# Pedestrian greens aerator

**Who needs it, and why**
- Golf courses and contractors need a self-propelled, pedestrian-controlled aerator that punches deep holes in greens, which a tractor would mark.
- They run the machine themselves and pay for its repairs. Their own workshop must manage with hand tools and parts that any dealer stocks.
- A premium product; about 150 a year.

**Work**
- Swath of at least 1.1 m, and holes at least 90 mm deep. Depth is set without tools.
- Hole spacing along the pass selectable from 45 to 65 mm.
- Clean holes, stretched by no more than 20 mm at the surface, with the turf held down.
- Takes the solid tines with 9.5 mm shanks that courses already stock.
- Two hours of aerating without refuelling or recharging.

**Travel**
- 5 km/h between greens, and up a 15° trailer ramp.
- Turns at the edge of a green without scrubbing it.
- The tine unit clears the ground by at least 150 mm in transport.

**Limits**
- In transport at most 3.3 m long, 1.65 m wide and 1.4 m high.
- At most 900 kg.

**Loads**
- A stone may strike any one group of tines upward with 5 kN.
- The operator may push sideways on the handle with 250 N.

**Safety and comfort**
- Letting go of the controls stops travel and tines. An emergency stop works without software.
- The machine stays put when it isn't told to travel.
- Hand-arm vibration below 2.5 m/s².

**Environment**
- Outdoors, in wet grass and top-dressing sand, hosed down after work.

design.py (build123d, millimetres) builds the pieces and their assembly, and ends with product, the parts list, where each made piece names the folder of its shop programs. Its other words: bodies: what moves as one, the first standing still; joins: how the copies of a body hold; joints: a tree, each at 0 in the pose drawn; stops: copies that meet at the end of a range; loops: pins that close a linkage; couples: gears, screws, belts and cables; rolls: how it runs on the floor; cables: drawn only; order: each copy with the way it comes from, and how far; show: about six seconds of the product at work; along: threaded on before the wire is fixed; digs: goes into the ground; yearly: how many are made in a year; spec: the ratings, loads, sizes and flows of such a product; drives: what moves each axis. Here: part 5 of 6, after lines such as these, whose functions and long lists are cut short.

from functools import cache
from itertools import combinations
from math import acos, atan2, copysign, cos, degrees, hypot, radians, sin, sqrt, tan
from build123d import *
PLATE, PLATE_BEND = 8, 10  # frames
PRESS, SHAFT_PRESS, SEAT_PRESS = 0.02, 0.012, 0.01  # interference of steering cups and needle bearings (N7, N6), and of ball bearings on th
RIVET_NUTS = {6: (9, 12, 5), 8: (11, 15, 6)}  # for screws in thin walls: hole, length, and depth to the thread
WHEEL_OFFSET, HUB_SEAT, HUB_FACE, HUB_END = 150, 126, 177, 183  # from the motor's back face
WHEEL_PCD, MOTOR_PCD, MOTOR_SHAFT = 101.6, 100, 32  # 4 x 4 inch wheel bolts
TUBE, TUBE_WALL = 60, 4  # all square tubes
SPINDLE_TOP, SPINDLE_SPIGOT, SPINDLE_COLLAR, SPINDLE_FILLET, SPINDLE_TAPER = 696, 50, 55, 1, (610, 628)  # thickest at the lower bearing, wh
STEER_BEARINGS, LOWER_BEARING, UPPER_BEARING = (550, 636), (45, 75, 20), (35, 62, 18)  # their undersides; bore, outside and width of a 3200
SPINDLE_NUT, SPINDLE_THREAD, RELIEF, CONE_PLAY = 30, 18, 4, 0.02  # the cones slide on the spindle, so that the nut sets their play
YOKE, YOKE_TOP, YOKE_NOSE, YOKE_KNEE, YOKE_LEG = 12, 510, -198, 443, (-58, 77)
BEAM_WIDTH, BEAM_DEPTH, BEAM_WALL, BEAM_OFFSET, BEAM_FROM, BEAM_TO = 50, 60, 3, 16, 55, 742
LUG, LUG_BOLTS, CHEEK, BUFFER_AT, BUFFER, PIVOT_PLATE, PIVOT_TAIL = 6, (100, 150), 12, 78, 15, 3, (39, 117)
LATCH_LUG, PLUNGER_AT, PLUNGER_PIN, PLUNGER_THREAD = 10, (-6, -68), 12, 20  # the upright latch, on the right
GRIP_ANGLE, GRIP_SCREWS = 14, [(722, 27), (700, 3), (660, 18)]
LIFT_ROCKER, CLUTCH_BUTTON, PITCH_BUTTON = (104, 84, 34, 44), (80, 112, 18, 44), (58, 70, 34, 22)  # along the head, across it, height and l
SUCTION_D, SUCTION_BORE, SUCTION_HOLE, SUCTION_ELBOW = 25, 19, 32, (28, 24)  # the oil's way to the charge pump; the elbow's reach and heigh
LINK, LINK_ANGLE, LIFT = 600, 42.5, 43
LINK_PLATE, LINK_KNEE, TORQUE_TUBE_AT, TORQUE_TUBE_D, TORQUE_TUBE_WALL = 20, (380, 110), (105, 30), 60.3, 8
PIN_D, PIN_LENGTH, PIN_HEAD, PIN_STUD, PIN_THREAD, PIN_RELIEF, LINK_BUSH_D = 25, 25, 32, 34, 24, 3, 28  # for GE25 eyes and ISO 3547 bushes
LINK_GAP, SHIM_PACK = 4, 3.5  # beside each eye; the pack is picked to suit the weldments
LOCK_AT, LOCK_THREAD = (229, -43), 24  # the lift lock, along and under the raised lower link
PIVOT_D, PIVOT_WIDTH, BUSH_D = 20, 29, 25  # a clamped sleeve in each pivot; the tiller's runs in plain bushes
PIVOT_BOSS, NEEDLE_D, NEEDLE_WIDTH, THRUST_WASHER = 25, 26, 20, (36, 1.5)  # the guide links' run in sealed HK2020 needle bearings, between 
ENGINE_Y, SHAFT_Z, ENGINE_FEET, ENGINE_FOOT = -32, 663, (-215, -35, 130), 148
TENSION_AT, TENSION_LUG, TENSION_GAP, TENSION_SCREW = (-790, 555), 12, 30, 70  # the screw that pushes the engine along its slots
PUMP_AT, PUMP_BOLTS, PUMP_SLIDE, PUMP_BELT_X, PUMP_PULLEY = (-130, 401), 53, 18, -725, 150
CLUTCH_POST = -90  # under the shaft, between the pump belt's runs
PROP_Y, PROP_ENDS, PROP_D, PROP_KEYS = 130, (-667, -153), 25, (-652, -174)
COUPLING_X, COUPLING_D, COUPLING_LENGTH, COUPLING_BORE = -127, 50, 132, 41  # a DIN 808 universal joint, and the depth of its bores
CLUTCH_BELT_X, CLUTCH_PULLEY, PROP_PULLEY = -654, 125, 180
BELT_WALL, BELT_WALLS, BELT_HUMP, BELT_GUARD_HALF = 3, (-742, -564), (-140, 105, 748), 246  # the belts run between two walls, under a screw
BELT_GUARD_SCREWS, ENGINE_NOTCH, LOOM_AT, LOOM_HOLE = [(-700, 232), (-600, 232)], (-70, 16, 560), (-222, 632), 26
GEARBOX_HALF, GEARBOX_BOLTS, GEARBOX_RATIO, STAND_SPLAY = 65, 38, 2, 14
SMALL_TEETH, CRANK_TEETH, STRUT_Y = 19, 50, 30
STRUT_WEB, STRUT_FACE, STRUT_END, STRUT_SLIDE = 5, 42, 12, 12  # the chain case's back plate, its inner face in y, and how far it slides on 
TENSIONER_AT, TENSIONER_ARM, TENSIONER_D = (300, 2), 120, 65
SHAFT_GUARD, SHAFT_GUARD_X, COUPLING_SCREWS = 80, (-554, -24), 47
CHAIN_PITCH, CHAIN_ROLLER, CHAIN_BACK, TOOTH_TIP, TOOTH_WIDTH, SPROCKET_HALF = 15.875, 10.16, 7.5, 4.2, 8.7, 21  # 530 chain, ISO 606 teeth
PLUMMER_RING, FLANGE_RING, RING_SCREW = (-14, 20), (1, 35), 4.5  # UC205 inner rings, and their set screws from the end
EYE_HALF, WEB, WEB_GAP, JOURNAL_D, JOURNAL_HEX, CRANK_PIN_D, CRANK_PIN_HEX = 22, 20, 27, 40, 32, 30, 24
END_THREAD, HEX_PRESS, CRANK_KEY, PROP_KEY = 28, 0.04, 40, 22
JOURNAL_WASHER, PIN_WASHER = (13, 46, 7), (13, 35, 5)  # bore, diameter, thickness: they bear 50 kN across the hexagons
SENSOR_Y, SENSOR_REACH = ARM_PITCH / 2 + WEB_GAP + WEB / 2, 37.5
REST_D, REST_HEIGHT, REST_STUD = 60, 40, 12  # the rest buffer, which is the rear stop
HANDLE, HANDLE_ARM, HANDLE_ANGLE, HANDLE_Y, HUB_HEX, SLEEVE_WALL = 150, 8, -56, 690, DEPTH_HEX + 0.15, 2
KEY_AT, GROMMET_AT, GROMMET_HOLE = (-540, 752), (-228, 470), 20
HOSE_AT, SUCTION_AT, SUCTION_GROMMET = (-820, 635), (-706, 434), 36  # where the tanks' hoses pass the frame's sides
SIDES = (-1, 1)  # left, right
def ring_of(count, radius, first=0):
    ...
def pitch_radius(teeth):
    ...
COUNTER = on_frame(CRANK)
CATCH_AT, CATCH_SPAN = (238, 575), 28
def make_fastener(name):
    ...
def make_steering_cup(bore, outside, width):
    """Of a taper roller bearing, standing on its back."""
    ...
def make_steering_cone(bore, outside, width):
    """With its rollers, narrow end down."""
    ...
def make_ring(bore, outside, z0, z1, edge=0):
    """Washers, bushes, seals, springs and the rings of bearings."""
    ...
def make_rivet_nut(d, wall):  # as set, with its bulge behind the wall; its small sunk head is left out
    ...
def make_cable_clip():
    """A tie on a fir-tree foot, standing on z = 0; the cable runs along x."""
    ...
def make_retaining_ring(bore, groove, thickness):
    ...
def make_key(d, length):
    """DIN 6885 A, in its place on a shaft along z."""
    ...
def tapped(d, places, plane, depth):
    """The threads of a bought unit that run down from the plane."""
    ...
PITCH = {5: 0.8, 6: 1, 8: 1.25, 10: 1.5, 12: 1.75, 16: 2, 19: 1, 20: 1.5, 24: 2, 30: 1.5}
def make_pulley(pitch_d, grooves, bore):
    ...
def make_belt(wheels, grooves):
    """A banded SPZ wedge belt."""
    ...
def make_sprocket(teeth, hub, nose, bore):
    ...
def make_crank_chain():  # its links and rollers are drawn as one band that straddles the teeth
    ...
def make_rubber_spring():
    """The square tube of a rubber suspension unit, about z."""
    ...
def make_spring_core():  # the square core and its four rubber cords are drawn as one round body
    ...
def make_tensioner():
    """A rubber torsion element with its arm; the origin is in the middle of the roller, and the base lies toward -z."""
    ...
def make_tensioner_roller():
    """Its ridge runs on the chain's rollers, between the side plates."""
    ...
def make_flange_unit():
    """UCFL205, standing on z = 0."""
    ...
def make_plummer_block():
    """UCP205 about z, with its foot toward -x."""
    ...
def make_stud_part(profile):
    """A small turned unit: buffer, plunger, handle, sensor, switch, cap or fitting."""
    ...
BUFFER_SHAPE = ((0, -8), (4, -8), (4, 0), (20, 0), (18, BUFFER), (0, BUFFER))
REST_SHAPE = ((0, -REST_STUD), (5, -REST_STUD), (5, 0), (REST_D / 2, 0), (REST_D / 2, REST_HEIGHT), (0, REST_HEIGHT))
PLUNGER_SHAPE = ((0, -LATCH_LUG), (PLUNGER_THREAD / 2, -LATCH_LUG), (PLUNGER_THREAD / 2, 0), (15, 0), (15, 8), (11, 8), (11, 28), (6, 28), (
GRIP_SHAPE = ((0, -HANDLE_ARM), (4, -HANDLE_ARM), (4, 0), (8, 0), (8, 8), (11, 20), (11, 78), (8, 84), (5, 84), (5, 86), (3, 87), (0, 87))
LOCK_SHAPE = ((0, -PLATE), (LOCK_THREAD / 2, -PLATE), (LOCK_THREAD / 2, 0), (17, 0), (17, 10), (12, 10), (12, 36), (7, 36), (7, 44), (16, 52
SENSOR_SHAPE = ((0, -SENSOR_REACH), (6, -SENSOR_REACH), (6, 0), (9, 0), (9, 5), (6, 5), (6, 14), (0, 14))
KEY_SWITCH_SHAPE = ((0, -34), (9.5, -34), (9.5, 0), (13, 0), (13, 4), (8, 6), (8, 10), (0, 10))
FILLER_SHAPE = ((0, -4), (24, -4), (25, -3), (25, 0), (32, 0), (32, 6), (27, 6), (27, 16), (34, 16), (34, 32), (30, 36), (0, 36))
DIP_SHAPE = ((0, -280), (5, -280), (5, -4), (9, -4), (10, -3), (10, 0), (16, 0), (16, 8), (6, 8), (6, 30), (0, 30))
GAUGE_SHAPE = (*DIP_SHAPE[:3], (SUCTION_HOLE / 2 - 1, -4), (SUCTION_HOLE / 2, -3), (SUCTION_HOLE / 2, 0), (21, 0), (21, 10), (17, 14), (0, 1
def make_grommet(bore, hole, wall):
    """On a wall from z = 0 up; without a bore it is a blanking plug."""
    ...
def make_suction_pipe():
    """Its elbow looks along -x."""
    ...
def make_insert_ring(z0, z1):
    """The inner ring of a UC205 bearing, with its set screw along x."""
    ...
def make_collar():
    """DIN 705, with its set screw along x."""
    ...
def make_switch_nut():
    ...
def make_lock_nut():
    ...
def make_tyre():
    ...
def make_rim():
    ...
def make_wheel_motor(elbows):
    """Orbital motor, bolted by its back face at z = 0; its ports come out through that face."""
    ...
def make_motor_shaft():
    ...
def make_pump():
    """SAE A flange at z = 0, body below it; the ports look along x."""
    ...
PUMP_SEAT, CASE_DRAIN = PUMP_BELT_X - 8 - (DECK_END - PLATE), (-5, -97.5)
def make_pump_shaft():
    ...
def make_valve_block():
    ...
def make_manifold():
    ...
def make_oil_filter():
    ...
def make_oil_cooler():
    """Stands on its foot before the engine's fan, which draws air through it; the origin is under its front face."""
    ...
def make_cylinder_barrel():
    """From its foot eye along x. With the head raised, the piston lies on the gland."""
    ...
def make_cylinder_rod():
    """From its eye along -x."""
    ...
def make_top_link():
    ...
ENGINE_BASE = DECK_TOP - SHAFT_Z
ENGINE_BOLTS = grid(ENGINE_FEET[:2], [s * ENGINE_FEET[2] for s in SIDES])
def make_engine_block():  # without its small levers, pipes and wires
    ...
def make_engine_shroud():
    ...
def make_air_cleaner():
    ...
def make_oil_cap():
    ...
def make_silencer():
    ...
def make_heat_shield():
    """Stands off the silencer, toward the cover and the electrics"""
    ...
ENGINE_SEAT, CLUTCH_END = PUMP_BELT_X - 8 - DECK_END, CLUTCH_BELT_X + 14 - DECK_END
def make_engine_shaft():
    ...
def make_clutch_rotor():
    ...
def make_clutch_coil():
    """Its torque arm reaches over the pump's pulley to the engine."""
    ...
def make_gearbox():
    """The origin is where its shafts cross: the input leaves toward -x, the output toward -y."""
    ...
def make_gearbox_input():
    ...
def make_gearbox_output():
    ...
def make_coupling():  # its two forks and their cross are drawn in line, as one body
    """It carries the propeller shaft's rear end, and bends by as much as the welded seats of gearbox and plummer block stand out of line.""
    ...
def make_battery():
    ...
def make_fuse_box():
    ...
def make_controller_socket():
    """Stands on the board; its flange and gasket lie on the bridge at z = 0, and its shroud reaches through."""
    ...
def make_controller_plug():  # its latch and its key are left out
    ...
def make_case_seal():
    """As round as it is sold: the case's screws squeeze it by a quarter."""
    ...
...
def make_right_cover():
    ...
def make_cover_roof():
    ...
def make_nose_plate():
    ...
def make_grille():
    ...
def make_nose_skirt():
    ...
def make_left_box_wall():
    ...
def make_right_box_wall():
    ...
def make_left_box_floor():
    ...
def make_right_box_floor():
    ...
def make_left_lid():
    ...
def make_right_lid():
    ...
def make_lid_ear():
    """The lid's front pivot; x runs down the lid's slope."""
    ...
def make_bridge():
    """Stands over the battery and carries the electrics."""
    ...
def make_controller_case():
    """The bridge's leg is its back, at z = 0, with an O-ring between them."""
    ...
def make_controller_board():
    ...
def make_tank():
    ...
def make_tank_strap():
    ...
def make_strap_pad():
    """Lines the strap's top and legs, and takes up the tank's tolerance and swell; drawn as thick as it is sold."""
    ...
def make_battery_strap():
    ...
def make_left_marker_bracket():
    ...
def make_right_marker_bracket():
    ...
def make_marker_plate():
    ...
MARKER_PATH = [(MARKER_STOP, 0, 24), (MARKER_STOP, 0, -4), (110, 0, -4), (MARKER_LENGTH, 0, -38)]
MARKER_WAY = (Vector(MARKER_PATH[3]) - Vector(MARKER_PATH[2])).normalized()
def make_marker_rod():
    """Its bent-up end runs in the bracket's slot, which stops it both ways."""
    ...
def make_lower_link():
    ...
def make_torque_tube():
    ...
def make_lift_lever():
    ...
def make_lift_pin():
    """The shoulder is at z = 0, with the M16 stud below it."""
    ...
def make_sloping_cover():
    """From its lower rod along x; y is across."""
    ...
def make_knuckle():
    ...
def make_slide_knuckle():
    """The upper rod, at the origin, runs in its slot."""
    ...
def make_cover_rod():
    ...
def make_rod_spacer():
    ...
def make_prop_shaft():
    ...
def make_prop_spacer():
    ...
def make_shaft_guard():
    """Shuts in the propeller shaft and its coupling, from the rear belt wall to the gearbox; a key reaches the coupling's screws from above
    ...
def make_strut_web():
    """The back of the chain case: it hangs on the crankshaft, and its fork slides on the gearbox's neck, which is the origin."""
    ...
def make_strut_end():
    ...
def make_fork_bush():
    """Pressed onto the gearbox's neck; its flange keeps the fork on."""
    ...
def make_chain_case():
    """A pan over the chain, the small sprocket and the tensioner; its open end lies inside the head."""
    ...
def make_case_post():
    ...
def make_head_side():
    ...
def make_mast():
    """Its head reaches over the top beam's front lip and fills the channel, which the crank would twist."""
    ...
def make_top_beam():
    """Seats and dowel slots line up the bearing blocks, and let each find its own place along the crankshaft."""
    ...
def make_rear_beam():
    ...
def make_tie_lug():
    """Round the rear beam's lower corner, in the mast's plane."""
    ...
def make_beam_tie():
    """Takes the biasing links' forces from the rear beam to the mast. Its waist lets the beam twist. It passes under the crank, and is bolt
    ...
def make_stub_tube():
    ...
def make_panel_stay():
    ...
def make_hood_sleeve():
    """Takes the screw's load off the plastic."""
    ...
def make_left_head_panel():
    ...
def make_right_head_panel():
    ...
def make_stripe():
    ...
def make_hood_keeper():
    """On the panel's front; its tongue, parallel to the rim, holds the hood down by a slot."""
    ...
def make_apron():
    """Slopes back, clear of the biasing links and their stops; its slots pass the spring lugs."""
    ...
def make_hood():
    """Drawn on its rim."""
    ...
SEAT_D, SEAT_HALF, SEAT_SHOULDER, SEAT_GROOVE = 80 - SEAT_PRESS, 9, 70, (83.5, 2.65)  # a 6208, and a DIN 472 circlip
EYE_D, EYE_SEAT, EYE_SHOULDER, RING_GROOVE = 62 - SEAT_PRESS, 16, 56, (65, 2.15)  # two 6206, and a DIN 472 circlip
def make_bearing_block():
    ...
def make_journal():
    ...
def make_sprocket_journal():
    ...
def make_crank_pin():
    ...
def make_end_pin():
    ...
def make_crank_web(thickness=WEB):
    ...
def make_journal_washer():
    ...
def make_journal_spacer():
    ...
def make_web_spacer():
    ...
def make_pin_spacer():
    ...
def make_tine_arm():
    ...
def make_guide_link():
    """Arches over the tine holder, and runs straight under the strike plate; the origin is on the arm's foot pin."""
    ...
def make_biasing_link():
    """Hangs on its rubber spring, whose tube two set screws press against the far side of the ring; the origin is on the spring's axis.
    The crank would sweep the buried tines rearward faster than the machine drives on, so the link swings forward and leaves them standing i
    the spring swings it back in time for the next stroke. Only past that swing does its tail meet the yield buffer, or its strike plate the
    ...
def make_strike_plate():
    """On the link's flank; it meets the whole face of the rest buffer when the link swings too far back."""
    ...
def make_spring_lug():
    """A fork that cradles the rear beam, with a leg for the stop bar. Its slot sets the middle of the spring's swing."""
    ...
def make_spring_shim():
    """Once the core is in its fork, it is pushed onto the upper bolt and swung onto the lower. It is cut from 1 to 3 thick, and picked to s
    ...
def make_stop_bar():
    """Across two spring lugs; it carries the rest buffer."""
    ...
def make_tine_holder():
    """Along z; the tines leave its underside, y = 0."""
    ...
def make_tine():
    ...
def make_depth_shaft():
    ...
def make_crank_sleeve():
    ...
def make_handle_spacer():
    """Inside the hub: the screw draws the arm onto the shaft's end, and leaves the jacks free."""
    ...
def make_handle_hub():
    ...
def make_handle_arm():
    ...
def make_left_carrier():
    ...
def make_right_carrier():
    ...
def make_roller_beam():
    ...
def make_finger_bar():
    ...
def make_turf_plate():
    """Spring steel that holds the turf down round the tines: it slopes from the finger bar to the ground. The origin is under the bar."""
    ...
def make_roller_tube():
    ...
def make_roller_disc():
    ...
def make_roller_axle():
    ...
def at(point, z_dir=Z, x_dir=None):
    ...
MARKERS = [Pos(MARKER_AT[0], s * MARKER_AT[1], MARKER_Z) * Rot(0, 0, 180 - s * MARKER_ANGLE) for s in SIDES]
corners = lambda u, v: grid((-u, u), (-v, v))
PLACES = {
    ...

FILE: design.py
    "Finger clip": [marker * at(Vector(MARKER_PATH[3]) - MARKER_WAY * 24, MARKER_WAY) for marker in MARKERS],
}

# Every screw in a metal thread has a locking patch (DIN 267-28), and every through bolt a self-locking nut.
FASTENERS = {
    "Motor screw": "ISO4762 M12x30", "Wheel bolt": "ISO4017 M12x16", "End screw": "ISO4017 M12x25", "Tiller bolt": "ISO4017 M12x90", "Tiller nut": "ISO7040 M12",
    "Lug bolt": "ISO4017 M10x80", "Lug nut": "ISO7040 M10", "Grip screw": "ISO7380 M8x12", "Loom screw": "ISO7380 M6x12", "Guard screw": "ISO7380 M6x16",
    "Engine screw": "ISO4017 M10x45", "Engine washer": "ISO7089 M10", "Cooler screw": "ISO4017 M8x20",
    "Clutch screw": "ISO4762 M8x55", "Pump bolt": "ISO4017 M10x40", "Pump washer": "ISO7089 M10", "Pump nut": "ISO7040 M10", "Small screw": "ISO4017 M8x20",
    "Tension screw": f"ISO4017 M10x{TENSION_SCREW}", "Tension nut": "ISO4035 M10", "Belt guard screw": "ISO7380 M6x10", "Cheek screw": "ISO7380 M6x12", "Grip bolt": "ISO4017 M6x25", "Grip nut": "ISO7040 M6",
    "Carrier screw": "ISO7380 M8x12", "Bracket screw": "ISO7380 M8x12",
    "Plummer bolt": "ISO4762 M12x90", "Plummer nut": "ISO7040 M12", "Coupling screw": "ISO4026 M8x10", "Gearbox screw": "ISO4762 M10x20", "Strut screw": "ISO4762 M12x30",
    "Tensioner screw": "ISO4017 M10x20", "Post screw": "ISO7380 M6x12",
    "Hydraulics screw": "ISO7380 M8x20", "Lift washer": "ISO7089 M16", "Lift nut": "ISO7040 M16", "Cylinder bolt": "ISO4017 M12x70", "Cylinder nut": "ISO7040 M12", "Knuckle screw": "ISO7380 M5x16",
    "Collar screw": "ISO4026 M6x6", "Ring screw": "ISO4026 M6x6", "Catch screw": "ISO7380 M6x12", "Panel screw": "ISO7380 M6x12", "Panel bolt": "ISO7380 M8x12", "Apron screw": "ISO7380 M6x16", "Hood screw": "ISO7380 M8x50",
    "Block screw": "ISO4762 M12x30", "Block dowel": "ISO2338 8x24", "Journal screw": "ISO4017 M12x30 10.9", "Pin screw": "ISO4017 M12x30 10.9", "Guide bolt": "ISO4017 M12x65", "Guide nut": "ISO7040 M12",
    "Spring bolt": "ISO4017 M10x170", "Spring washer": "ISO7089 M10", "Spring nut": "ISO7040 M10", "Link screw": "ISO4026 M8x12", "Sensor nut": "ISO4035 M12x1", "Tie bolt": "ISO4017 M16x35", "Tie nut": "ISO7040 M16",
    "Holder screw": "ISO4762 M10x45", "Tine screw": "ISO4017 M8x12", "Jack bolt": "ISO4017 M10x80", "Jack nut": "ISO7040 M10", "Handle screw": "ISO4762 M8x45",
    "Foot screw": "ISO4762 M10x40", "Foot nut": "ISO7040 M10", "Turf screw": "ISO7380 M8x16", "Flange bolt": "ISO4017 M12x40", "Flange washer": "ISO7089 M12", "Flange nut": "ISO7040 M12",
    "Cover screw": "ISO7380 M6x16", "Grille screw": "ISO7380 M5x12", "Grille nut": "ISO7040 M5",
    "Skirt screw": "ISO7380 M6x12", "Bridge screw": "ISO7380 M6x10", "Box screw": "ISO7380 M8x10", "Floor screw": "ISO7380 M8x12",
    "Lid screw": "ISO7380 M6x16", "Lid washer": "NYLON M6", "Lid nut": "ISO7040 M6", "Strap screw": "ISO7380 M8x16", "Strap nut": "ISO7040 M8",
    "Trim rivet": "RIVET 4x4", "Cover rivet": "RIVET 4x2", "Board screw": "TAPPING 2.9x9.5", "Socket screw": "TAPPING 2.9x9.5", "Case screw": "ISO7380 M5x16", "Case nut": "ISO7040 M5", "Marker bolt": "ISO4017 M10x60", "Marker washer": "ISO7089 M10", "Marker nut": "ISO7040 M10",
}
PUMP_BELT = ((ENGINE_Y, SHAFT_Z, PUMP_PULLEY / 2), (*PUMP_AT, PUMP_PULLEY / 2))
CLUTCH_BELT = ((ENGINE_Y, SHAFT_Z, CLUTCH_PULLEY / 2), (PROP_Y, COUNTER[1], PROP_PULLEY / 2))
CRANK_CHAIN = ((0, 0, pitch_radius(SMALL_TEETH)), (LINK, 0, pitch_radius(CRANK_TEETH)), (*TENSIONER_AT, -(TENSIONER_D + CHAIN_ROLLER) / 2))


def placed(name, piece=None):
    piece = make_fastener(FASTENERS[name]) if piece is None else piece
    return [place * piece for place in PLACES[name]]


if __name__ == "__main__":
    assembly = Compound(children=[
        *placed("Frame side", make_frame_side()),  # Frame side
        *placed("Ballast", make_ballast()),  # Ballast
        *placed("Rail", make_rail()),  # Rail
        *placed("Deck", make_deck()),  # Deck
        *placed("Brace", make_brace()),  # Brace
        *placed("Headstock", make_headstock()),  # Headstock
        *placed("Bulkhead", make_bulkhead()),  # Bulkhead
        *placed("Low tube", make_low_tube()),  # Low tube
        *placed("High tube", make_high_tube()),  # High tube
        *placed("Axle channel", make_axle_channel()),  # Axle channel
        *placed("Motor plate", make_motor_plate()),  # Motor plate
        *placed("Tube sleeve", make_tube_sleeve()),  # Tube sleeve
        *placed("Gearbox stand", make_gearbox_stand()),  # Gearbox stand
        *placed("Cylinder lug", make_cylinder_lug()),  # Cylinder lug
        *placed("Tension lug", make_tension_lug()),  # Tension lug
        *placed("Tension nut"),  # Tension nut
        *placed("Tension screw"),  # Tension screw
        *placed("Front belt wall", make_front_belt_wall()),  # Front belt wall
        *placed("Rear belt wall", make_rear_belt_wall()),  # Rear belt wall
        *placed("Belt guard", make_belt_guard()),  # Belt guard
        *placed("Belt guard screw"),  # Belt guard screw
        *placed("Battery tray", make_battery_tray()),  # Battery tray
        *placed("Cover bracket", make_cover_bracket()),  # Cover bracket
        *placed("Cover post", make_cover_post()),  # Cover post
        *placed("Front motor", make_wheel_motor(True)),  # Front motor
        *placed("Front motor shaft", make_motor_shaft()),  # Front motor shaft
        *placed("Rear motor", make_wheel_motor(False)),  # Rear motor
        *placed("Rear motor shaft", make_motor_shaft()),  # Rear motor shaft
        *placed("Motor screw"),  # Motor screw
        *placed("Hub", make_hub()),  # Hub
        *placed("Rim", make_rim()),  # Rim
        *placed("Tyre", make_tyre()),  # Tyre
        *placed("Wheel bolt"),  # Wheel bolt
        *placed("End washer", make_ring(13.5, 44, 0, 4)),  # End washer
        *placed("End screw"),  # End screw
        *placed("Yoke", make_yoke()),  # Yoke
        *placed("Hose guard", make_hose_guard()),  # Hose guard
        *placed("Yoke rib", make_yoke_rib()),  # Yoke rib
        *placed("Conduit", make_conduit()),  # Conduit
        *placed("Spindle", make_spindle()),  # Spindle
        *placed("Stop pin", make_stop_pin()),  # Stop pin
        *placed("Lower cup", make_steering_cup(*LOWER_BEARING)),  # Lower cup
        *placed("Lower cone", make_steering_cone(*LOWER_BEARING)),  # Lower cone
        *placed("Lower seal", make_ring(SPINDLE_COLLAR, LOWER_BEARING[1], 0, 8, 0.5)),  # Lower seal
        *placed("Steering cup", make_steering_cup(*UPPER_BEARING)),  # Steering cup
        *placed("Steering cone", make_steering_cone(*UPPER_BEARING)),  # Steering cone
        *placed("Steering seal", make_ring(45, 62, 0, 7, 0.5)),  # Steering seal
        *placed("Spindle spacer", make_spindle_spacer()),  # Spindle spacer
        *placed("Lock nut", make_lock_nut()),  # Lock nut
        *placed("Hinge cheek", make_hinge_cheek()),  # Hinge cheek
        *placed("Cheek screw"),  # Cheek screw
        *placed("Tiller bush", make_ring(PIVOT_D, BUSH_D + 2 * PRESS, 0, CHEEK)),  # Tiller bush
        *placed("Buffer seat", make_buffer_seat()),  # Buffer seat
        *placed("Buffer", make_stud_part(BUFFER_SHAPE)),  # Buffer
        *placed("Tiller lug", make_tiller_lug()),  # Tiller lug
        *placed("Latch lug", make_latch_lug()),  # Latch lug
        *placed("Tiller sleeve", make_tiller_sleeve()),  # Tiller sleeve
        *placed("Pivot plate", make_pivot_plate()),  # Pivot plate
        *placed("Tiller bolt"),  # Tiller bolt
        *placed("Tiller nut"),  # Tiller nut
        *placed("Lug bolt"),  # Lug bolt
        *placed("Lug nut"),  # Lug nut
        *placed("Plunger", make_stud_part(PLUNGER_SHAPE)),  # Plunger
        *placed("Tiller beam", make_tiller_beam()),  # Tiller beam
        *placed("Beam sleeve", make_beam_sleeve()),  # Beam sleeve
        *placed("Tiller head", make_tiller_head()),  # Tiller head
        *placed("Body switch", make_body_switch()),  # Body switch
        *placed("Left wing", make_travel_wing(-1)),  # Left wing
        *placed("Right wing", make_travel_wing(1)),  # Right wing
        *placed("Left rocker", make_rocker(-1, *LIFT_ROCKER)),  # Left rocker
        *placed("Right rocker", make_rocker(1, *LIFT_ROCKER)),  # Right rocker
        *placed("Left button", make_rocker(-1, *CLUTCH_BUTTON)),  # Left button
        *placed("Right button", make_rocker(1, *CLUTCH_BUTTON)),  # Right button
        *placed("Left pitch button", make_rocker(-1, *PITCH_BUTTON)),  # Left pitch button
        *placed("Right pitch button", make_rocker(1, *PITCH_BUTTON)),  # Right pitch button
        *placed("Stop button", make_stop_button()),  # Stop button
        *placed("Grip screw"),  # Grip screw
        *placed("Loom screw"),  # Loom screw
        *placed("Rivet nut", make_rivet_nut(6, BEAM_WALL)),  # Rivet nut
        *placed("Hand guard", make_hand_guard()),  # Hand guard
        *placed("Guard screw"),  # Guard screw
        *placed("Engine block", make_engine_block()),  # Engine block
        *placed("Engine shroud", make_engine_shroud()),  # Engine shroud
        *placed("Air cleaner", make_air_cleaner()),  # Air cleaner
        *placed("Oil cap", make_oil_cap()),  # Oil cap
        *placed("Silencer", make_silencer()),  # Silencer
        *placed("Heat shield", make_heat_shield()),  # Heat shield
        *placed("Engine shaft", make_engine_shaft()),  # Engine shaft
        *placed("Engine washer"),  # Engine washer
        *placed("Engine screw"),  # Engine screw
        *placed("Engine pulley", make_pulley(PUMP_PULLEY, 1, 25.4)),  # Engine pulley
        *placed("Clutch rotor", make_clutch_rotor()),  # Clutch rotor
        *placed("Clutch coil", make_clutch_coil()),  # Clutch coil
        *placed("Clutch screw"),  # Clutch screw
        *placed("Pump", make_pump()),  # Pump
        *placed("Pump shaft", make_pump_shaft()),  # Pump shaft
        *placed("Pump pulley", make_pulley(PUMP_PULLEY, 1, 20)),  # Pump pulley
        *placed("Pump washer"),  # Pump washer
        *placed("Pump bolt"),  # Pump bolt
        *placed("Pump nut"),  # Pump nut
        *placed("Small washer", make_ring(8.4, 23, 0, 4)),  # Small washer
        *placed("Small screw"),  # Small screw
        *placed("Pump belt", make_belt(PUMP_BELT, 1)),  # Pump belt
        *placed("Clutch belt", make_belt(CLUTCH_BELT, 2)),  # Clutch belt
        *placed("Crank chain", make_crank_chain()),  # Crank chain
        *placed("Tensioner", make_tensioner()),  # Tensioner
        *placed("Tensioner roller", make_tensioner_roller()),  # Tensioner roller
        *placed("Tensioner screw"),  # Tensioner screw
        *placed("Prop shaft", make_prop_shaft()),  # Prop shaft
        *placed("Prop key", make_key(PROP_D, PROP_KEY)),  # Prop key
        *placed("Prop pulley", make_pulley(PROP_PULLEY, 2, PROP_D)),  # Prop pulley
        *placed("Prop spacer", make_prop_spacer()),  # Prop spacer
        *placed("Plummer block", make_plummer_block()),  # Plummer block
        *placed("Plummer ring", make_insert_ring(*PLUMMER_RING)),  # Plummer ring
        *placed("Plummer bolt"),  # Plummer bolt
        *placed("Plummer nut"),  # Plummer nut

        *placed("Coupling", make_coupling()),  # Coupling
        *placed("Coupling screw"),  # Coupling screw
        *placed("Shaft guard", make_shaft_guard()),  # Shaft guard
        *placed("Gearbox", make_gearbox()),  # Gearbox
        *placed("Gearbox input", make_gearbox_input()),  # Gearbox input
        *placed("Gearbox output", make_gearbox_output()),  # Gearbox output
        *placed("Gearbox screw"),  # Gearbox screw
        *placed("Small sprocket", make_sprocket(SMALL_TEETH, 60, 44, 28)),  # Small sprocket
        *placed("Fork bush", make_fork_bush()),  # Fork bush
        *placed("Strut web", make_strut_web()),  # Strut web
        *placed("Strut end", make_strut_end()),  # Strut end
        *placed("Strut screw"),  # Strut screw
        *placed("Chain case", make_chain_case()),  # Chain case
        *placed("Case post", make_case_post()),  # Case post
        *placed("Post screw"),  # Post screw
        *placed("Valve block", make_valve_block()),  # Valve block
        *placed("Oil filter", make_oil_filter()),  # Oil filter
        *placed("Manifold", make_manifold()),  # Manifold
        *placed("Hydraulics screw"),  # Hydraulics screw
        *placed("Oil cooler", make_oil_cooler()),  # Oil cooler
        *placed("Cooler screw"),  # Cooler screw
        *placed("Lower link", make_lower_link()),  # Lower link
        *placed("Link bush", make_ring(PIN_D, LINK_BUSH_D + 2 * PRESS, 0, LINK_PLATE)),  # Link bush
        *placed("Torque tube", make_torque_tube()),  # Torque tube
        *placed("Lift lever", make_lift_lever()),  # Lift lever
        *placed("Top link", make_top_link()),  # Top link
        *placed("Lift pin", make_lift_pin()),  # Lift pin
        *placed("Shim pack", make_ring(PIN_D, 35, 0, SHIM_PACK)),  # Shim pack
        *placed("Lift washer"),  # Lift washer
        *placed("Lift nut"),  # Lift nut
        *placed("Lift lock", make_stud_part(LOCK_SHAPE)),  # Lift lock
        *placed("Cylinder barrel", make_cylinder_barrel()),  # Cylinder barrel
        *placed("Cylinder rod", make_cylinder_rod()),  # Cylinder rod
        *placed("Cylinder bolt"),  # Cylinder bolt
        *placed("Cylinder nut"),  # Cylinder nut
        *placed("Sloping cover", make_sloping_cover()),  # Sloping cover
        *placed("Knuckle", make_knuckle()),  # Knuckle
        *placed("Slide knuckle", make_slide_knuckle()),  # Slide knuckle
        *placed("Knuckle screw"),  # Knuckle screw
        *placed("Cover rod", make_cover_rod()),  # Cover rod
        *placed("Rod spacer", make_rod_spacer()),  # Rod spacer
        *placed("Collar", make_collar()),  # Collar
        *placed("Collar screw"),  # Collar screw
        *placed("Catch", make_catch()),  # Catch
        *placed("Cover grip", make_cover_grip()),  # Cover grip
        *placed("Grip bolt"),  # Grip bolt
        *placed("Grip nut"),  # Grip nut
        *placed("Catch screw"),  # Catch screw
        *placed("Head side", make_head_side()),  # Head side
        *placed("Mast", make_mast()),  # Mast
        *placed("Top beam", make_top_beam()),  # Top beam
        *placed("Rear beam", make_rear_beam()),  # Rear beam
        *placed("Tie lug", make_tie_lug()),  # Tie lug
        *placed("Beam tie", make_beam_tie()),  # Beam tie
        *placed("Tie bolt"),  # Tie bolt
        *placed("Tie nut"),  # Tie nut
        *placed("Stub tube", make_stub_tube()),  # Stub tube
        *placed("Panel stay", make_panel_stay()),  # Panel stay
        *placed("Left head panel", make_left_head_panel()),  # Left head panel
        *placed("Right head panel", make_right_head_panel()),  # Right head panel
        *placed("Apron", make_apron()),  # Apron
        *placed("Hood", make_hood()),  # Hood
        *placed("Stripe", make_stripe()),  # Stripe
        *placed("Trim rivet"),  # Trim rivet
        *placed("Hood keeper", make_hood_keeper()),  # Hood keeper
        *placed("Panel screw"),  # Panel screw
        *placed("Panel bolt"),  # Panel bolt
        *placed("Apron nut", make_rivet_nut(6, TUBE_WALL)),  # Apron nut
        *placed("Apron screw"),  # Apron screw
        *placed("Hood sleeve", make_hood_sleeve()),  # Hood sleeve
        *placed("Hood washer", make_ring(8.4, 35, 0, 2)),  # Hood washer
        *placed("Hood screw"),  # Hood screw
        *placed("Hood nut", make_rivet_nut(8, TUBE_WALL)),  # Hood nut
        *placed("Crank sensor", make_stud_part(SENSOR_SHAPE)),  # Crank sensor
        *placed("Sensor nut"),  # Sensor nut
        *placed("Bearing block", make_bearing_block()),  # Bearing block
        *placed("Main outer ring", make_ring(60.1, 80, -9, 9, 0.5)),  # Main outer ring
        *placed("Main inner ring", make_ring(JOURNAL_D, 60, -9, 9, 0.5)),  # Main inner ring
        *placed("Block circlip", make_retaining_ring(72, SEAT_GROOVE[0], 2.5)),  # Block circlip
        *placed("Block screw"),  # Block screw
        *placed("Block dowel"),  # Block dowel
        *placed("Sprocket journal", make_sprocket_journal()),  # Sprocket journal
        *placed("Crank key", make_key(JOURNAL_D, CRANK_KEY)),  # Crank key
        *placed("Crank sprocket", make_sprocket(CRANK_TEETH, 76, 54, JOURNAL_D)),  # Crank sprocket
        *placed("Journal", make_journal()),  # Journal
        *placed("Journal spacer", make_journal_spacer()),  # Journal spacer
        *placed("Web spacer", make_web_spacer()),  # Web spacer
        *placed("Crank web", make_crank_web()),  # Crank web
        *placed("Crank pin", make_crank_pin()),  # Crank pin
        *placed("End pin", make_end_pin()),  # End pin
        *placed("Pin spacer", make_pin_spacer()),  # Pin spacer
        *placed("Journal washer", make_journal_washer()),  # Journal washer
        *placed("Journal screw"),  # Journal screw
        *placed("Pin washer", make_ring(*PIN_WASHER[:2], 0, PIN_WASHER[2])),  # Pin washer
        *placed("Pin screw"),  # Pin screw
        *placed("Tine arm", make_tine_arm()),  # Tine arm
        *placed("Retaining ring", make_retaining_ring(56, RING_GROOVE[0], 2)),  # Retaining ring
        *placed("Arm outer ring", make_ring(46.1, 62, 0, 16, 0.5)),  # Arm outer ring
        *placed("Arm inner ring", make_ring(CRANK_PIN_D, 46, 0, 16, 0.5)),  # Arm inner ring
        *placed("Guide link", make_guide_link()),  # Guide link
        *placed("Pivot bearing", make_ring(PIVOT_D, NEEDLE_D, -NEEDLE_WIDTH / 2, NEEDLE_WIDTH / 2, 0.5)),  # Pivot bearing
        *placed("Thrust washer", make_ring(PIVOT_D + 0.1, THRUST_WASHER[0], 0, THRUST_WASHER[1])),  # Thrust washer
        *placed("Pivot sleeve", make_pivot_sleeve()),  # Pivot sleeve
        *placed("Guide bolt"),  # Guide bolt
        *placed("Guide nut"),  # Guide nut
        *placed("Biasing link", make_biasing_link()),  # Biasing link
        *placed("Strike plate", make_strike_plate()),  # Strike plate
        *placed("Rubber spring", make_rubber_spring()),  # Rubber spring
        *placed("Spring core", make_spring_core()),  # Spring core
        *placed("Link screw"),  # Link screw
        *placed("Spring lug", make_spring_lug()),  # Spring lug
        *placed("Spring shim", make_spring_shim()),  # Spring shim
        *placed("Spring washer"),  # Spring washer
        *placed("Spring bolt"),  # Spring bolt
        *placed("Spring nut"),  # Spring nut
        *placed("Stop bar", make_stop_bar()),  # Stop bar
        *placed("Rest buffer", make_stud_part(REST_SHAPE)),  # Rest buffer
        *placed("Link buffer", make_stud_part(BUFFER_SHAPE)),  # Link buffer
        *placed("Tine holder", make_tine_holder()),  # Tine holder
        *placed("Holder screw"),  # Holder screw
        *placed("Tine", make_tine()),  # Tine
        *placed("Tine screw"),  # Tine screw
        *placed("Jack", make_jack()),  # Jack
        *placed("Jack screw", make_jack_screw()),  # Jack screw
        *placed("Jack leg", make_jack_leg()),  # Jack leg
        *placed("Jack pinion", make_jack_pinion()),  # Jack pinion
        *placed("Jack bolt"),  # Jack bolt
        *placed("Jack nut"),  # Jack nut
        *placed("Depth shaft", make_depth_shaft()),  # Depth shaft
        *placed("Crank sleeve", make_crank_sleeve()),  # Crank sleeve
        *placed("Handle hub", make_handle_hub()),  # Handle hub
        *placed("Handle arm", make_handle_arm()),  # Handle arm
        *placed("Handle spacer", make_handle_spacer()),  # Handle spacer
        *placed("Handle screw"),  # Handle screw
        *placed("Handle grip", make_stud_part(GRIP_SHAPE)),  # Handle grip
        *placed("Left carrier", make_left_carrier()),  # Left carrier
        *placed("Right carrier", make_right_carrier()),  # Right carrier
        *placed("Carrier screw"),  # Carrier screw
        *placed("Roller beam", make_roller_beam()),  # Roller beam
        *placed("Finger bar", make_finger_bar()),  # Finger bar
        *placed("Foot screw"),  # Foot screw
        *placed("Foot nut"),  # Foot nut
        *placed("Turf plate", make_turf_plate()),  # Turf plate
        *placed("Turf screw"),  # Turf screw
        *placed("Roller tube", make_roller_tube()),  # Roller tube
        *placed("Roller axle", make_roller_axle()),  # Roller axle
        *placed("Roller disc", make_roller_disc()),  # Roller disc
        *placed("Flange unit", make_flange_unit()),  # Flange unit
        *placed("Flange ring", make_insert_ring(*FLANGE_RING)),  # Flange ring
        *placed("Flange washer"),  # Flange washer
        *placed("Flange nut"),  # Flange nut
        *placed("Flange bolt"),  # Flange bolt
        *placed("Ring screw"),  # Ring screw
        *placed("Left cover", make_left_cover()),  # Left cover
        *placed("Right cover", make_right_cover()),  # Right cover
        *placed("Cover roof", make_cover_roof()),  # Cover roof
        *placed("Nose plate", make_nose_plate()),  # Nose plate
        *placed("Grille", make_grille()),  # Grille
        *placed("Nose skirt", make_nose_skirt()),  # Nose skirt
        *placed("Bridge", make_bridge()),  # Bridge
        *placed("Cover screw"),  # Cover screw
        *placed("Cover rivet"),  # Cover rivet
        *placed("Grille screw"),  # Grille screw
        *placed("Grille nut"),  # Grille nut
        *placed("Skirt screw"),  # Skirt screw
        *placed("Bridge screw"),  # Bridge screw
        *placed("Left box wall", make_left_box_wall()),  # Left box wall
        *placed("Right box wall", make_right_box_wall()),  # Right box wall
        *placed("Left box floor", make_left_box_floor()),  # Left box floor
        *placed("Right box floor", make_right_box_floor()),  # Right box floor
        *placed("Left lid", make_left_lid()),  # Left lid
        *placed("Right lid", make_right_lid()),  # Right lid
        *placed("Box screw"),  # Box screw
        *placed("Floor screw"),  # Floor screw
        *placed("Lid ear", make_lid_ear()),  # Lid ear
        *placed("Lid washer"),  # Lid washer
        *placed("Lid screw"),  # Lid screw
        *placed("Lid nut"),  # Lid nut
        *placed("Tank", make_tank()),  # Tank
        *placed("Tank strap", make_tank_strap()),  # Tank strap
        *placed("Strap pad", make_strap_pad()),  # Strap pad
        *placed("Filler cap", make_stud_part(FILLER_SHAPE)),  # Filler cap
        *placed("Dip pipe", make_stud_part(DIP_SHAPE)),  # Dip pipe
        *placed("Suction pipe", make_suction_pipe()),  # Suction pipe
        *placed("Fuel gauge", make_stud_part(GAUGE_SHAPE)),  # Fuel gauge
        *placed("Cable clip", make_cable_clip()),  # Cable clip
        *placed("Grommet", make_grommet(7, GROMMET_HOLE, PLATE)),  # Grommet
        *placed("Hose grommet", make_grommet(13, GROMMET_HOLE, PLATE)),  # Hose grommet
        *placed("Loom grommet", make_grommet(18, LOOM_HOLE, BELT_WALL)),  # Loom grommet
        *placed("Suction grommet", make_grommet(SUCTION_D + 3, SUCTION_GROMMET, PLATE)),  # Suction grommet
        *placed("Blanking plug", make_grommet(0, SUCTION_GROMMET, PLATE)),  # Blanking plug
        *placed("Battery", make_battery()),  # Battery
        *placed("Battery strap", make_battery_strap()),  # Battery strap
        *placed("Strap nut"),  # Strap nut
        *placed("Strap screw"),  # Strap screw
        *placed("Controller case", make_controller_case()),  # Controller case
        *placed("Controller board", make_controller_board()),  # Controller board
        *placed("Board screw"),  # Board screw
        *placed("Case seal", make_case_seal()),  # Case seal
        *placed("Controller socket", make_controller_socket()),  # Controller socket
        *placed("Controller plug", make_controller_plug()),  # Controller plug
        *placed("Socket screw"),  # Socket screw
        *placed("Case screw"),  # Case screw
        *placed("Case nut"),  # Case nut
        *placed("Fuse box", make_fuse_box()),  # Fuse box
        *placed("Key switch", make_stud_part(KEY_SWITCH_SHAPE)),  # Key switch
        *placed("Switch nut", make_switch_nut()),  # Switch nut
        *placed("Left marker bracket", make_left_marker_bracket()),  # Left marker bracket
        *placed("Right marker bracket", make_right_marker_bracket()),  # Right marker bracket
        *placed("Bracket screw"),  # Bracket screw
        *placed("Marker plate", make_marker_plate()),  # Marker plate
        *placed("Marker rod", make_marker_rod()),  # Marker rod
        *placed("Left finger", make_marker_finger(-1)),  # Left finger
        *placed("Right finger", make_marker_finger(1)),  # Right finger
        *placed("Finger clip", make_finger_clip()),  # Finger clip
        *placed("Friction washer", make_ring(10.5, 40, 0, 2)),  # Friction washer
        *placed("Marker bolt"),  # Marker bolt
        *placed("Marker spring", make_ring(13, 21, 0, 30)),  # Marker spring
        *placed("Marker washer"),  # Marker washer
        *placed("Marker nut"),  # Marker nut
    ])


# ---------------------------------------------------------------- the product
def copies(*names):
    """Copy names: "Hub" is every hub, "Hub 2" the second, "Hub 2-3" the second to the third."""
    found = []
    for name in names:
        piece, _, numbers = name.rpartition(" ")
        if name in PLACES:
            piece, numbers = name, f"1-{len(PLACES[name])}"
        first, _, last = numbers.partition("-")
        found += [f"{piece}-{k}" for k in range(int(first), int(last or first) + 1)]
    return found


def share(k, parts, *names):
    """The k-th of so many equal shares of each piece's copies."""
    return [c for name in names for c in copies(name)[k * len(copies(name)) // parts:(k + 1) * len(copies(name)) // parts]]


def made(material, finish, *names):
    return {name: {"folder": name.lower().replace(" ", "_"), "material": material, "finish": finish} for name in names}


def unit(sold_as, material, finish, **grams):
    """A bought unit, by the mass of each of its parts."""
    return {name.replace("_", " "): {"bought": sold_as, "material": material, "finish": finish, "grams": g} for name, g in grams.items()}


def stud(d, z0, z1, fine=None):
    return [{"male": True, "d": d, "pitch": fine or PITCH[d], "from": (0, 0, z0), "to": (0, 0, z1)}]


def level(z):
    return Plane.XY.offset(z)


BLACK, SILVER, ZINC, BRIGHT = "#17181b paint", "#c9ced6 paint", "zinc steel", "steel"
GREY, ORANGE, RED, DARK = "#566074 plastic", "#f06a14 plastic", "#d01c1c plastic", "black plastic"
S235, S355, DC01, STEEL = "mild steel S235", "structural steel S355", "steel DC01", "steel"
ENGINE_NAME = "V-twin petrol engine 627 cm3 17 kW at 3600 rpm, 12 V starter and 20 A alternator"
HEAD_NAME = "tiller head 12 V with CAN, sprung travel wings with a hold-to-run contact, lift rockers, body switch and stop button"
JACK_NAME = "side-wind jack 5 kN with bevel gearbox and lead screw Tr20x4"
TENSIONER_NAME = "sprung chain tensioner 400 N, 120 mm arm, with a ridged roller for 530 chain on a ball bearing"
MIDDLE = [(0, 0)]

PIECES = {
    **made(S355, BLACK, "Low tube", "Yoke", "Yoke rib", "Spindle", "Stop pin", "Hand guard", "Lower link", "Torque tube", "Lift lever"),
    **made(S235, BLACK, "Frame side", "Ballast", "Rail", "Deck", "Brace", "Headstock", "Bulkhead", "High tube", "Axle channel", "Motor plate", "Gearbox stand", "Cylinder lug", "Tension lug", "Front belt wall", "Rear belt wall",
           "Battery tray", "Cover bracket", "Cover post", "Hose guard", "Conduit", "Hinge cheek", "Buffer seat", "Tiller lug", "Latch lug", "Tiller beam", "Strut web", "Strut end", "Case post", "Shaft guard",
           "Head side", "Mast", "Top beam", "Rear beam", "Spring lug", "Stop bar", "Stub tube", "Panel stay", "Lid ear", "Left carrier", "Right carrier", "Roller beam", "Finger bar",
           "Roller tube", "Roller disc", "Roller axle", "Left box floor", "Right box floor", "Left marker bracket", "Right marker bracket", "Biasing link", "Tube sleeve", "Beam sleeve"),
    **made(DC01, BLACK, "Nose skirt", "Bridge", "Left box wall", "Right box wall", "Left lid", "Right lid", "Left head panel", "Right head panel", "Hood keeper", "Apron", "Tank strap", "Battery strap", "Chain case", "Belt guard"),
    **made(DC01, SILVER, "Left cover", "Right cover", "Cover roof", "Nose plate"),
    **made(DC01, "#3a3f47 paint", "Grille"), **made(DC01, "#55657f paint", "Sloping cover"),
    **made("aluminium 5052-H32", SILVER, "Stripe"), **made("stainless steel 304", "stainless steel", "Cover rod", "Spring shim"), **made("stainless spring steel 301", "stainless steel", "Turf plate"),
    **made(S235, ZINC, "Guide link", "Tine holder", "Handle hub", "Handle arm", "Crank sleeve", "Rod spacer", "Hood sleeve", "Handle spacer", "Marker plate", "Marker rod", "Depth shaft"),
    **made(S235, ZINC, "Pivot plate", "Spindle spacer", "Prop spacer", "Journal spacer", "Web spacer", "Pin spacer"), **made("phosphor bronze", "bronze", "Fork bush"),
    **made("steel C45", "blackened steel", "Prop shaft", "Crank web", "Tiller sleeve"), **made("steel C45", ZINC, "Hub"), **made("bearing steel 100Cr6", BRIGHT, "Pivot sleeve"),
    **made("alloy steel 42CrMo4", "blackened steel", "Journal", "Sprocket journal", "Crank pin", "End pin", "Journal washer", "Tine"), **made("alloy steel 42CrMo4", ZINC, "Lift pin"),
    **made("ductile iron", BLACK, "Bearing block", "Tine arm"), **made("acetal (POM)", DARK, "Knuckle", "Slide knuckle"),
    **made("HDPE", "#41464f plastic", "Hood"), **made("HDPE", DARK, "Tank"), **made("PA12", "#3c3f46 plastic", "Controller case"), **made("FR4", "green plastic", "Controller board"),
    **made(S235, BLACK, "Tie lug", "Strike plate"), **made(S355, ZINC, "Beam tie"),
    **{name: {"bought": size, "finish": "white plastic" if "NYLON" in size else ZINC} for name, size in FASTENERS.items()},
    **unit("orbital hydraulic wheel motor 315 cm3, 140 bar", "cast iron", BLACK, Front_motor=9500, Front_motor_shaft=1200),
    **unit("orbital hydraulic wheel motor 160 cm3, 140 bar, with a speed sensor, and a spring brake that 12 bar at its own port releases", "cast iron", BLACK, Rear_motor=9000, Rear_motor_shaft=1200),
    **unit("wheel 18 x 9.50-8 smooth, 4 x 101.6", STEEL, BLACK, Rim=3800), **unit("wheel 18 x 9.50-8 smooth, 4 x 101.6", "rubber", "#2b2d31 rubber", Tyre=5200),
    **unit("washer DIN 440 M12", STEEL, ZINC, End_washer=43), **unit("hardened washer DIN 6340 M12", STEEL, ZINC, Pin_washer=32), **unit("washer DIN 6340 M8", STEEL, ZINC, Small_washer=11),
    **unit("mudguard washer 8.4 x 35 x 2", STEEL, ZINC, Hood_washer=14),
    **unit("taper roller bearing 32007 X", STEEL, BRIGHT, Steering_cup=85, Steering_cone=140), **unit("shaft seal DIN 3760 45 x 62 x 7", "rubber NBR", "black rubber", Steering_seal=15),
    **unit("taper roller bearing 32009 X", STEEL, BRIGHT, Lower_cup=125, Lower_cone=215), **unit("shaft seal DIN 3760 55 x 75 x 8", "rubber NBR", "black rubber", Lower_seal=24),
    **unit("self-locking bearing nut GUK M30 x 1.5", STEEL, ZINC, Lock_nut=55), **unit("rivet nut M6", STEEL, ZINC, Rivet_nut=4, Apron_nut=4), **unit("rivet nut M8", STEEL, ZINC, Hood_nut=6),
    **unit("plain bush 20 x 25 x 12", "sintered bronze", "bronze", Tiller_bush=15),
    **unit("needle bearing HK2020-2RS, 20 x 26 x 20, sealed and greased for life", STEEL, BRIGHT, Pivot_bearing=23), **unit("thrust washer 20 x 36 x 1.5", "PA6-GF30", DARK, Thrust_washer=1.5),
    **unit("wrapped bush ISO 3547 25 x 28 x 20", "phosphor bronze", "bronze", Link_bush=21), **unit("rubber buffer 40 x 15, M8", "rubber", "black rubber", Buffer=38, Link_buffer=38),
    **unit("rubber buffer 60 x 40, M10 x 12, natural rubber 70 Shore A", "rubber", "black rubber", Rest_buffer=200),
    **unit("index plunger M20 x 1.5, 12 mm pin, with rest position", STEEL, ZINC, Plunger=190), **unit("index plunger M24 x 2, 16 mm pin, with rest position", STEEL, ZINC, Lift_lock=290),
    **unit("rubber suspension unit 38 x 120, 60 N m at 10 degrees, 100 N m at 15, 30 degrees at most", "aluminium 6061-T6", "#2b4f8e paint", Rubber_spring=400, Spring_core=550),
    **unit(HEAD_NAME, "PA6-GF30", GREY, Tiller_head=2600), **unit(HEAD_NAME, "PA6", RED, Body_switch=90, Stop_button=40),
    **unit(HEAD_NAME, "PA6", ORANGE, Left_wing=35, Right_wing=35, Left_rocker=6, Right_rocker=6, Left_button=6, Right_button=6, Left_pitch_button=4, Right_pitch_button=4),
    **unit(ENGINE_NAME, "aluminium A380", "aluminium", Engine_block=35000), **unit(ENGINE_NAME, "PP", DARK, Engine_shroud=2500, Air_cleaner=2200), **unit(ENGINE_NAME, "PP", "#e8b818 plastic", Oil_cap=30),
    **unit(ENGINE_NAME, STEEL, "blackened steel", Silencer=4200, Engine_shaft=650), **unit(ENGINE_NAME, STEEL, ZINC, Heat_shield=600),
    **unit("electromagnetic clutch and brake 12 V 4 A, 200 N m, with SPZ pulley", STEEL, ZINC, Clutch_rotor=3400, Clutch_coil=1800),
    **unit("variable axial piston pump 10 cm3, limited to 6, with charge pump, 2 cm3 auxiliary pump, 140 bar reliefs and 12 V 1.5 A proportional control, SAE A", "cast iron", BLACK, Pump=10200, Pump_shaft=250),
    **unit("pulley SPZ 150 x 1, bore 25.4", "cast iron", "blackened steel", Engine_pulley=1600), **unit("pulley SPZ 150 x 1, bore 20", "cast iron", "blackened steel", Pump_pulley=1600),
    **unit("pulley SPZ 180 x 2, bore 25", "cast iron", "blackened steel", Prop_pulley=3000),
    **unit("wedge belt XPZ 1030", "rubber EPDM", "black rubber", Pump_belt=70), **unit("banded wedge belt 2 x XPZ 875", "rubber EPDM", "black rubber", Clutch_belt=190),
    **unit("sprocket 530, 19 teeth, bore 28", STEEL, "blackened steel", Small_sprocket=950), **unit("sprocket 530, 50 teeth, bore 40", STEEL, "blackened steel", Crank_sprocket=4000),
    **unit("O-ring roller chain 530, 114 links with a connecting link", STEEL, "blackened steel", Crank_chain=2000),
    **unit(TENSIONER_NAME, STEEL, ZINC, Tensioner=620), **unit(TENSIONER_NAME, "TPU", DARK, Tensioner_roller=90), **unit("shim pack DIN 988 25 x 35, 3.5 thick", STEEL, BRIGHT, Shim_pack=13),
    **unit("key DIN 6885 A 8 x 7 x 22", STEEL, BRIGHT, Prop_key=9), **unit("key DIN 6885 A 12 x 8 x 40", STEEL, BRIGHT, Crank_key=28),
    **unit("plummer block bearing UCP205", "cast iron", BLACK, Plummer_block=700, Plummer_ring=110), **unit("flange bearing UCFL205", "cast iron", ZINC, Flange_unit=530, Flange_ring=110),
    **unit("universal joint DIN 808 25 x 50 x 132 on sealed needle bearings, keyed, 4000 rpm", STEEL, BRIGHT, Coupling=1400),
    **unit("bevel gearbox 2:1, 15 kW", "cast iron", BLACK, Gearbox=9500, Gearbox_input=900, Gearbox_output=2400),
    **unit("lift valve block: raise, hold, and press down with 40 bar, with leak-free seat valves, a lowering throttle and two coils 12 V 1.5 A", "aluminium 6061-T6", "aluminium", Valve_block=2100), **unit("spin-on return and suction filter 10 um, 40 L/min, with head, cold-start bypass and 19 mm hose tails", STEEL, "white paint", Oil_filter=1100),
    **unit("traction manifold with overrun check valve, towing bypass, 12 V 1.5 A brake valve and brake release hand pump", STEEL, ZINC, Manifold=4600),
    **unit("oil cooler 240 x 215 x 24, 45 W/K", "aluminium 3003-H14", "aluminium", Oil_cooler=1300),
    **unit("turnbuckle link 600 mm with GE25 eyes and a lock lever", STEEL, ZINC, Top_link=2600), **unit("hydraulic cylinder 50/25 x 100, 160 bar, with a hose-burst valve and a position sensor", STEEL, BLACK, Cylinder_barrel=3300, Cylinder_rod=1300),
    **unit("shaft collar DIN 705 A 12", STEEL, ZINC, Collar=24), **unit("magnetic catch 100 N, M6", "PA6", DARK, Catch=70), **unit("ledge handle 100 x 67", "PA6", DARK, Cover_grip=70),
    **unit("inductive sensor M12 x 1, 12 V", "brass C360", "chrome", Crank_sensor=35), **unit("fir-tree cable clip, 6.5 mm hole", "PA6", DARK, Cable_clip=1), **unit("split grommet, 20 mm hole", "rubber EPDM", "black rubber", Grommet=5),
    **unit("hose grommet 13, 20 mm hole", "rubber NBR", "black rubber", Hose_grommet=4), **unit("split grommet 18, 26 mm hole", "rubber EPDM", "black rubber", Loom_grommet=4),
    **unit("hose grommet 28, 36 mm hole", "rubber NBR", "black rubber", Suction_grommet=8), **unit("blanking plug, 36 mm hole", "rubber NBR", "black rubber", Blanking_plug=16),
    **unit("ball bearing 6208-2RS C4", STEEL, BRIGHT, Main_outer_ring=220, Main_inner_ring=150), **unit("ball bearing 6206-2RS C4", STEEL, BRIGHT, Arm_outer_ring=120, Arm_inner_ring=80),
    **unit("circlip DIN 472 62 x 2", "spring steel", "blackened steel", Retaining_ring=12), **unit("circlip DIN 472 80 x 2.5", "spring steel", "blackened steel", Block_circlip=22),
    **unit(JACK_NAME, STEEL, ZINC, Jack=2600, Jack_pinion=150, Jack_screw=750, Jack_leg=1650), **unit("revolving handle 22 x 84, M8", "PA6", DARK, Handle_grip=60),
    **unit("spin-weld filler neck 50 mm with a vented, gasketed cap", "HDPE", DARK, Filler_cap=70), **unit("spin-weld fitting 20 mm with dip pipe", "HDPE", DARK, Dip_pipe=45),
    **unit("spin-weld fitting 32 mm with 19 mm dip pipe and swivel elbow", "HDPE", DARK, Suction_pipe=75),
    **unit("spin-weld fitting 32 mm with float gauge", "HDPE", DARK, Fuel_gauge=50), **unit("self-adhesive foam strip 40 x 6 x 590", "foam", "black rubber", Strap_pad=20),
    **unit("sealed 23-way connector pair, IP67, 17 A a pin, keyed, with flange gasket", "PBT-GF30", DARK, Controller_socket=35, Controller_plug=30), **unit("O-ring 126 x 2.5", "rubber NBR", "black rubber", Case_seal=2),
    **unit("starter battery 12 V 60 Ah, DIN LB2", "PP", DARK, Battery=14500), **unit("fuse and relay box 12 V: 30 A main fuse, four branches, two 30 A safety relays, a clutch relay and an engine stop relay", "PA6", DARK, Fuse_box=240),
    **unit("key switch 12 V 30 A, off-run-start", "zinc", "chrome", Key_switch=80), **unit("panel nut M19 x 1", "brass C360", "chrome", Switch_nut=6),
    **unit("rubber marker finger", "rubber", "#f06a14 rubber", Left_finger=25, Right_finger=25), **unit("worm-drive hose clip 12-20", "stainless steel 304", "stainless steel", Finger_clip=12),
    **unit("friction washer 10.5 x 40 x 2", "phenolic laminate", "brown plastic", Friction_washer=3), **unit("compression spring 4 x 21 x 38, 106 N/mm", "spring steel", ZINC, Marker_spring=35),
}
STEM, RIVETED = BEAM_WIDTH / 2 - BEAM_WALL - 0.1, {"Rivet nut": 6, "Apron nut": 6, "Hood nut": 8}

for name, threads in {
    "Front motor": tapped(12, ring_of(4, MOTOR_PCD / 2, 45), Plane.XY, -26), "Rear motor": tapped(12, ring_of(4, MOTOR_PCD / 2, 45), Plane.XY, -26),
    "Front motor shaft": tapped(12, MIDDLE, level(HUB_END - 2), 30), "Rear motor shaft": tapped(12, MIDDLE, level(HUB_END - 2), 30),
    "Pump shaft": tapped(8, MIDDLE, level(PUMP_SEAT + 15), 20),
    **{name: tapped(8, [(-30, 0), (30, 0)], Plane.XY, -18) for name in ("Valve block", "Oil filter", "Manifold")},
    "Engine block": tapped(10, ENGINE_BOLTS, level(ENGINE_BASE), -24) + tapped(8, [(0, CLUTCH_POST)], Plane.YZ, 20), "Engine shaft": tapped(12, MIDDLE, level(CLUTCH_END - 2), 30),
    "Gearbox": tapped(10, corners(GEARBOX_BOLTS, GEARBOX_BOLTS), level(-GEARBOX_HALF), -22), "Gearbox output": tapped(12, MIDDLE, level(PROP_Y + SPROCKET_HALF - 1), 30),
    "Tensioner": tapped(10, [(-TENSIONER_ARM, 0)], level(-STRUT_FACE), -18),
    "Coupling": tapped(8, [(0, s * COUPLING_SCREWS) for s in SIDES], Plane.YZ.offset(-PROP_D / 2), (COUPLING_D - PROP_D) / 2), "Collar": tapped(6, MIDDLE, Plane.YZ.offset(11), 5),
    "Catch": tapped(6, [(s * CATCH_SPAN / 2, 0) for s in SIDES], Plane.XY, 14),
    **{name: tapped(d, MIDDLE, level(-plain), length - plain) for name, d in RIVETED.items() for _, length, plain in [RIVET_NUTS[d]]},
    "Tiller head": tapped(8, GRIP_SCREWS, level(STEM), 12) + tapped(8, GRIP_SCREWS, level(-STEM), -12),
    **{name: tapped(6, [(0, end - RING_SCREW)], Plane.YZ.offset(17), 4.5) for name, (_, end) in (("Plummer ring", PLUMMER_RING), ("Flange ring", FLANGE_RING))},
    "Lock nut": tapped(SPINDLE_NUT, MIDDLE, level(11), 11), "Spindle": stud(SPINDLE_NUT, SPINDLE_TOP - YOKE_TOP + YOKE, SPINDLE_TOP - YOKE_TOP + YOKE - SPINDLE_THREAD),
    "Buffer": stud(8, 0, -8), "Link buffer": stud(8, 0, -8), "Rest buffer": stud(10, 0, -REST_STUD), "Plunger": stud(PLUNGER_THREAD, 0, -LATCH_LUG), "Lift lock": stud(LOCK_THREAD, 0, -PLATE), "Handle grip": stud(8, 0, -HANDLE_ARM), "Crank sensor": stud(12, 0, -SENSOR_REACH, 1),
    "Lift pin": stud(16, -PIN_STUD, PIN_THREAD - PIN_STUD), "Key switch": stud(19, 0, -14), "Switch nut": tapped(19, MIDDLE, level(4), 4),
}.items():
    PIECES[name]["threads"] = threads
PIECES["Retaining ring"]["flexible"] = PIECES["Block circlip"]["flexible"] = True
for name in RIVETED:
    PIECES[name]["set"] = True

WHEEL_NAMES = ("front wheel", "left wheel", "right wheel")
MARKER_NAMES = ("left marker", "right marker")
BODIES = {
    "frame": copies("Frame side"),
    "steering": copies("Yoke", "Yoke rib", "Conduit", "Hose guard", "Spindle", "Stop pin", "Lower cone", "Steering cone", "Spindle spacer", "Lock nut", "Hinge cheek", "Cheek screw", "Tiller bush", "Buffer seat", "Buffer", "Front motor", "Motor screw 1-4"),
    "tiller": copies("Tiller lug", "Latch lug", "Tiller sleeve", "Pivot plate", "Tiller bolt", "Tiller nut", "Lug bolt", "Lug nut", "Plunger", "Tiller beam", "Beam sleeve", "Tiller head", "Body switch", "Left wing", "Right wing",
                     "Left rocker", "Right rocker", "Left button", "Right button", "Left pitch button", "Right pitch button", "Stop button", "Grip screw", "Loom screw", "Rivet nut 1-5", "Hand guard", "Guard screw"),
    **{name: share(k, 3, "Hub", "Rim", "Tyre", "Wheel bolt", "End washer 1-3", "End screw 1-3") + [copies("Front motor shaft", "Rear motor shaft")[k]] for k, name in enumerate(WHEEL_NAMES)},
    # the clutch is drawn engaged, with its rotor and pulley as one; let go, it brakes the pulley while the engine runs on
    "engine shaft": copies("Engine shaft", "Engine pulley", "Clutch rotor", "End washer 4", "End screw 4"),
    "pump shaft": copies("Pump shaft", "Pump pulley", "Small washer 1", "Small screw 1"),
    "strut idler": copies("Tensioner roller"),
    "prop shaft": copies("Prop shaft", "Prop key", "Prop pulley", "Prop spacer", "Plummer ring", "Ring screw 1", "Coupling", "Coupling screw", "Gearbox input", "End washer 5", "End screw 5"),
    "countershaft": copies("Gearbox output", "Small sprocket", "End washer 6", "End screw 6"),
    "strut": copies("Strut web", "Strut end", "Strut screw", "Bearing block 6", "Main outer ring 6", "Block circlip 6", "Tensioner", "Tensioner screw", "Crank chain", "Chain case", "Case post", "Post screw"),
    "lift frame": copies("Lower link", "Link bush", "Torque tube", "Lift lever", "Pivot sleeve 14", "Cylinder bolt 2", "Cylinder nut 2"),
    "left top link": copies("Top link 1"), "right top link": copies("Top link 2"), "barrel": copies("Cylinder barrel"), "ram": copies("Cylinder rod"),
    "sloping cover": copies("Sloping cover", "Knuckle", "Slide knuckle", "Knuckle screw", "Cover grip", "Grip bolt", "Grip nut"),
    "head": copies("Head side", "Mast", "Top beam", "Rear beam", "Stub tube", "Tube sleeve 3-6", "Panel stay", "Cover post 5-10", "Left head panel", "Right head panel", "Stripe", "Trim rivet", "Apron", "Hood", "Hood keeper",
                   "Panel screw", "Panel bolt", "Apron screw", "Hood sleeve", "Hood washer", "Hood screw", "Hood nut", "Apron nut", "Crank sensor", "Sensor nut", "Bearing block 1-5", "Main outer ring 1-5", "Block screw",
                   "Block circlip 1-5", "Block dowel", "Spring core", "Spring lug", "Spring shim", "Spring washer", "Spring bolt", "Spring nut", "Stop bar", "Rest buffer", "Link buffer", "Tie lug", "Beam tie", "Tie bolt", "Tie nut",
                   "Lift pin 5-8", "Shim pack 5-8", "Lift washer 5-8", "Lift nut 5-8", "Cover rod 2", "Collar 3-4", "Collar screw 3-4", "Jack", "Jack bolt", "Jack nut"),
    "crank": copies("Main inner ring", "Sprocket journal", "Crank key", "Crank sprocket", "Journal", "Journal spacer", "Web spacer", "Crank web", "Crank pin", "End pin", "Pin spacer",
                    "Journal washer", "Journal screw", "Pin washer", "Pin screw", "Arm inner ring"),
    **{f"arm {k + 1}": share(k, 6, "Tine arm", "Retaining ring", "Arm outer ring", "Tine holder", "Holder screw", "Tine", "Tine screw") + [f"Pivot bearing-{2 * k + 1}"] for k in range(6)},
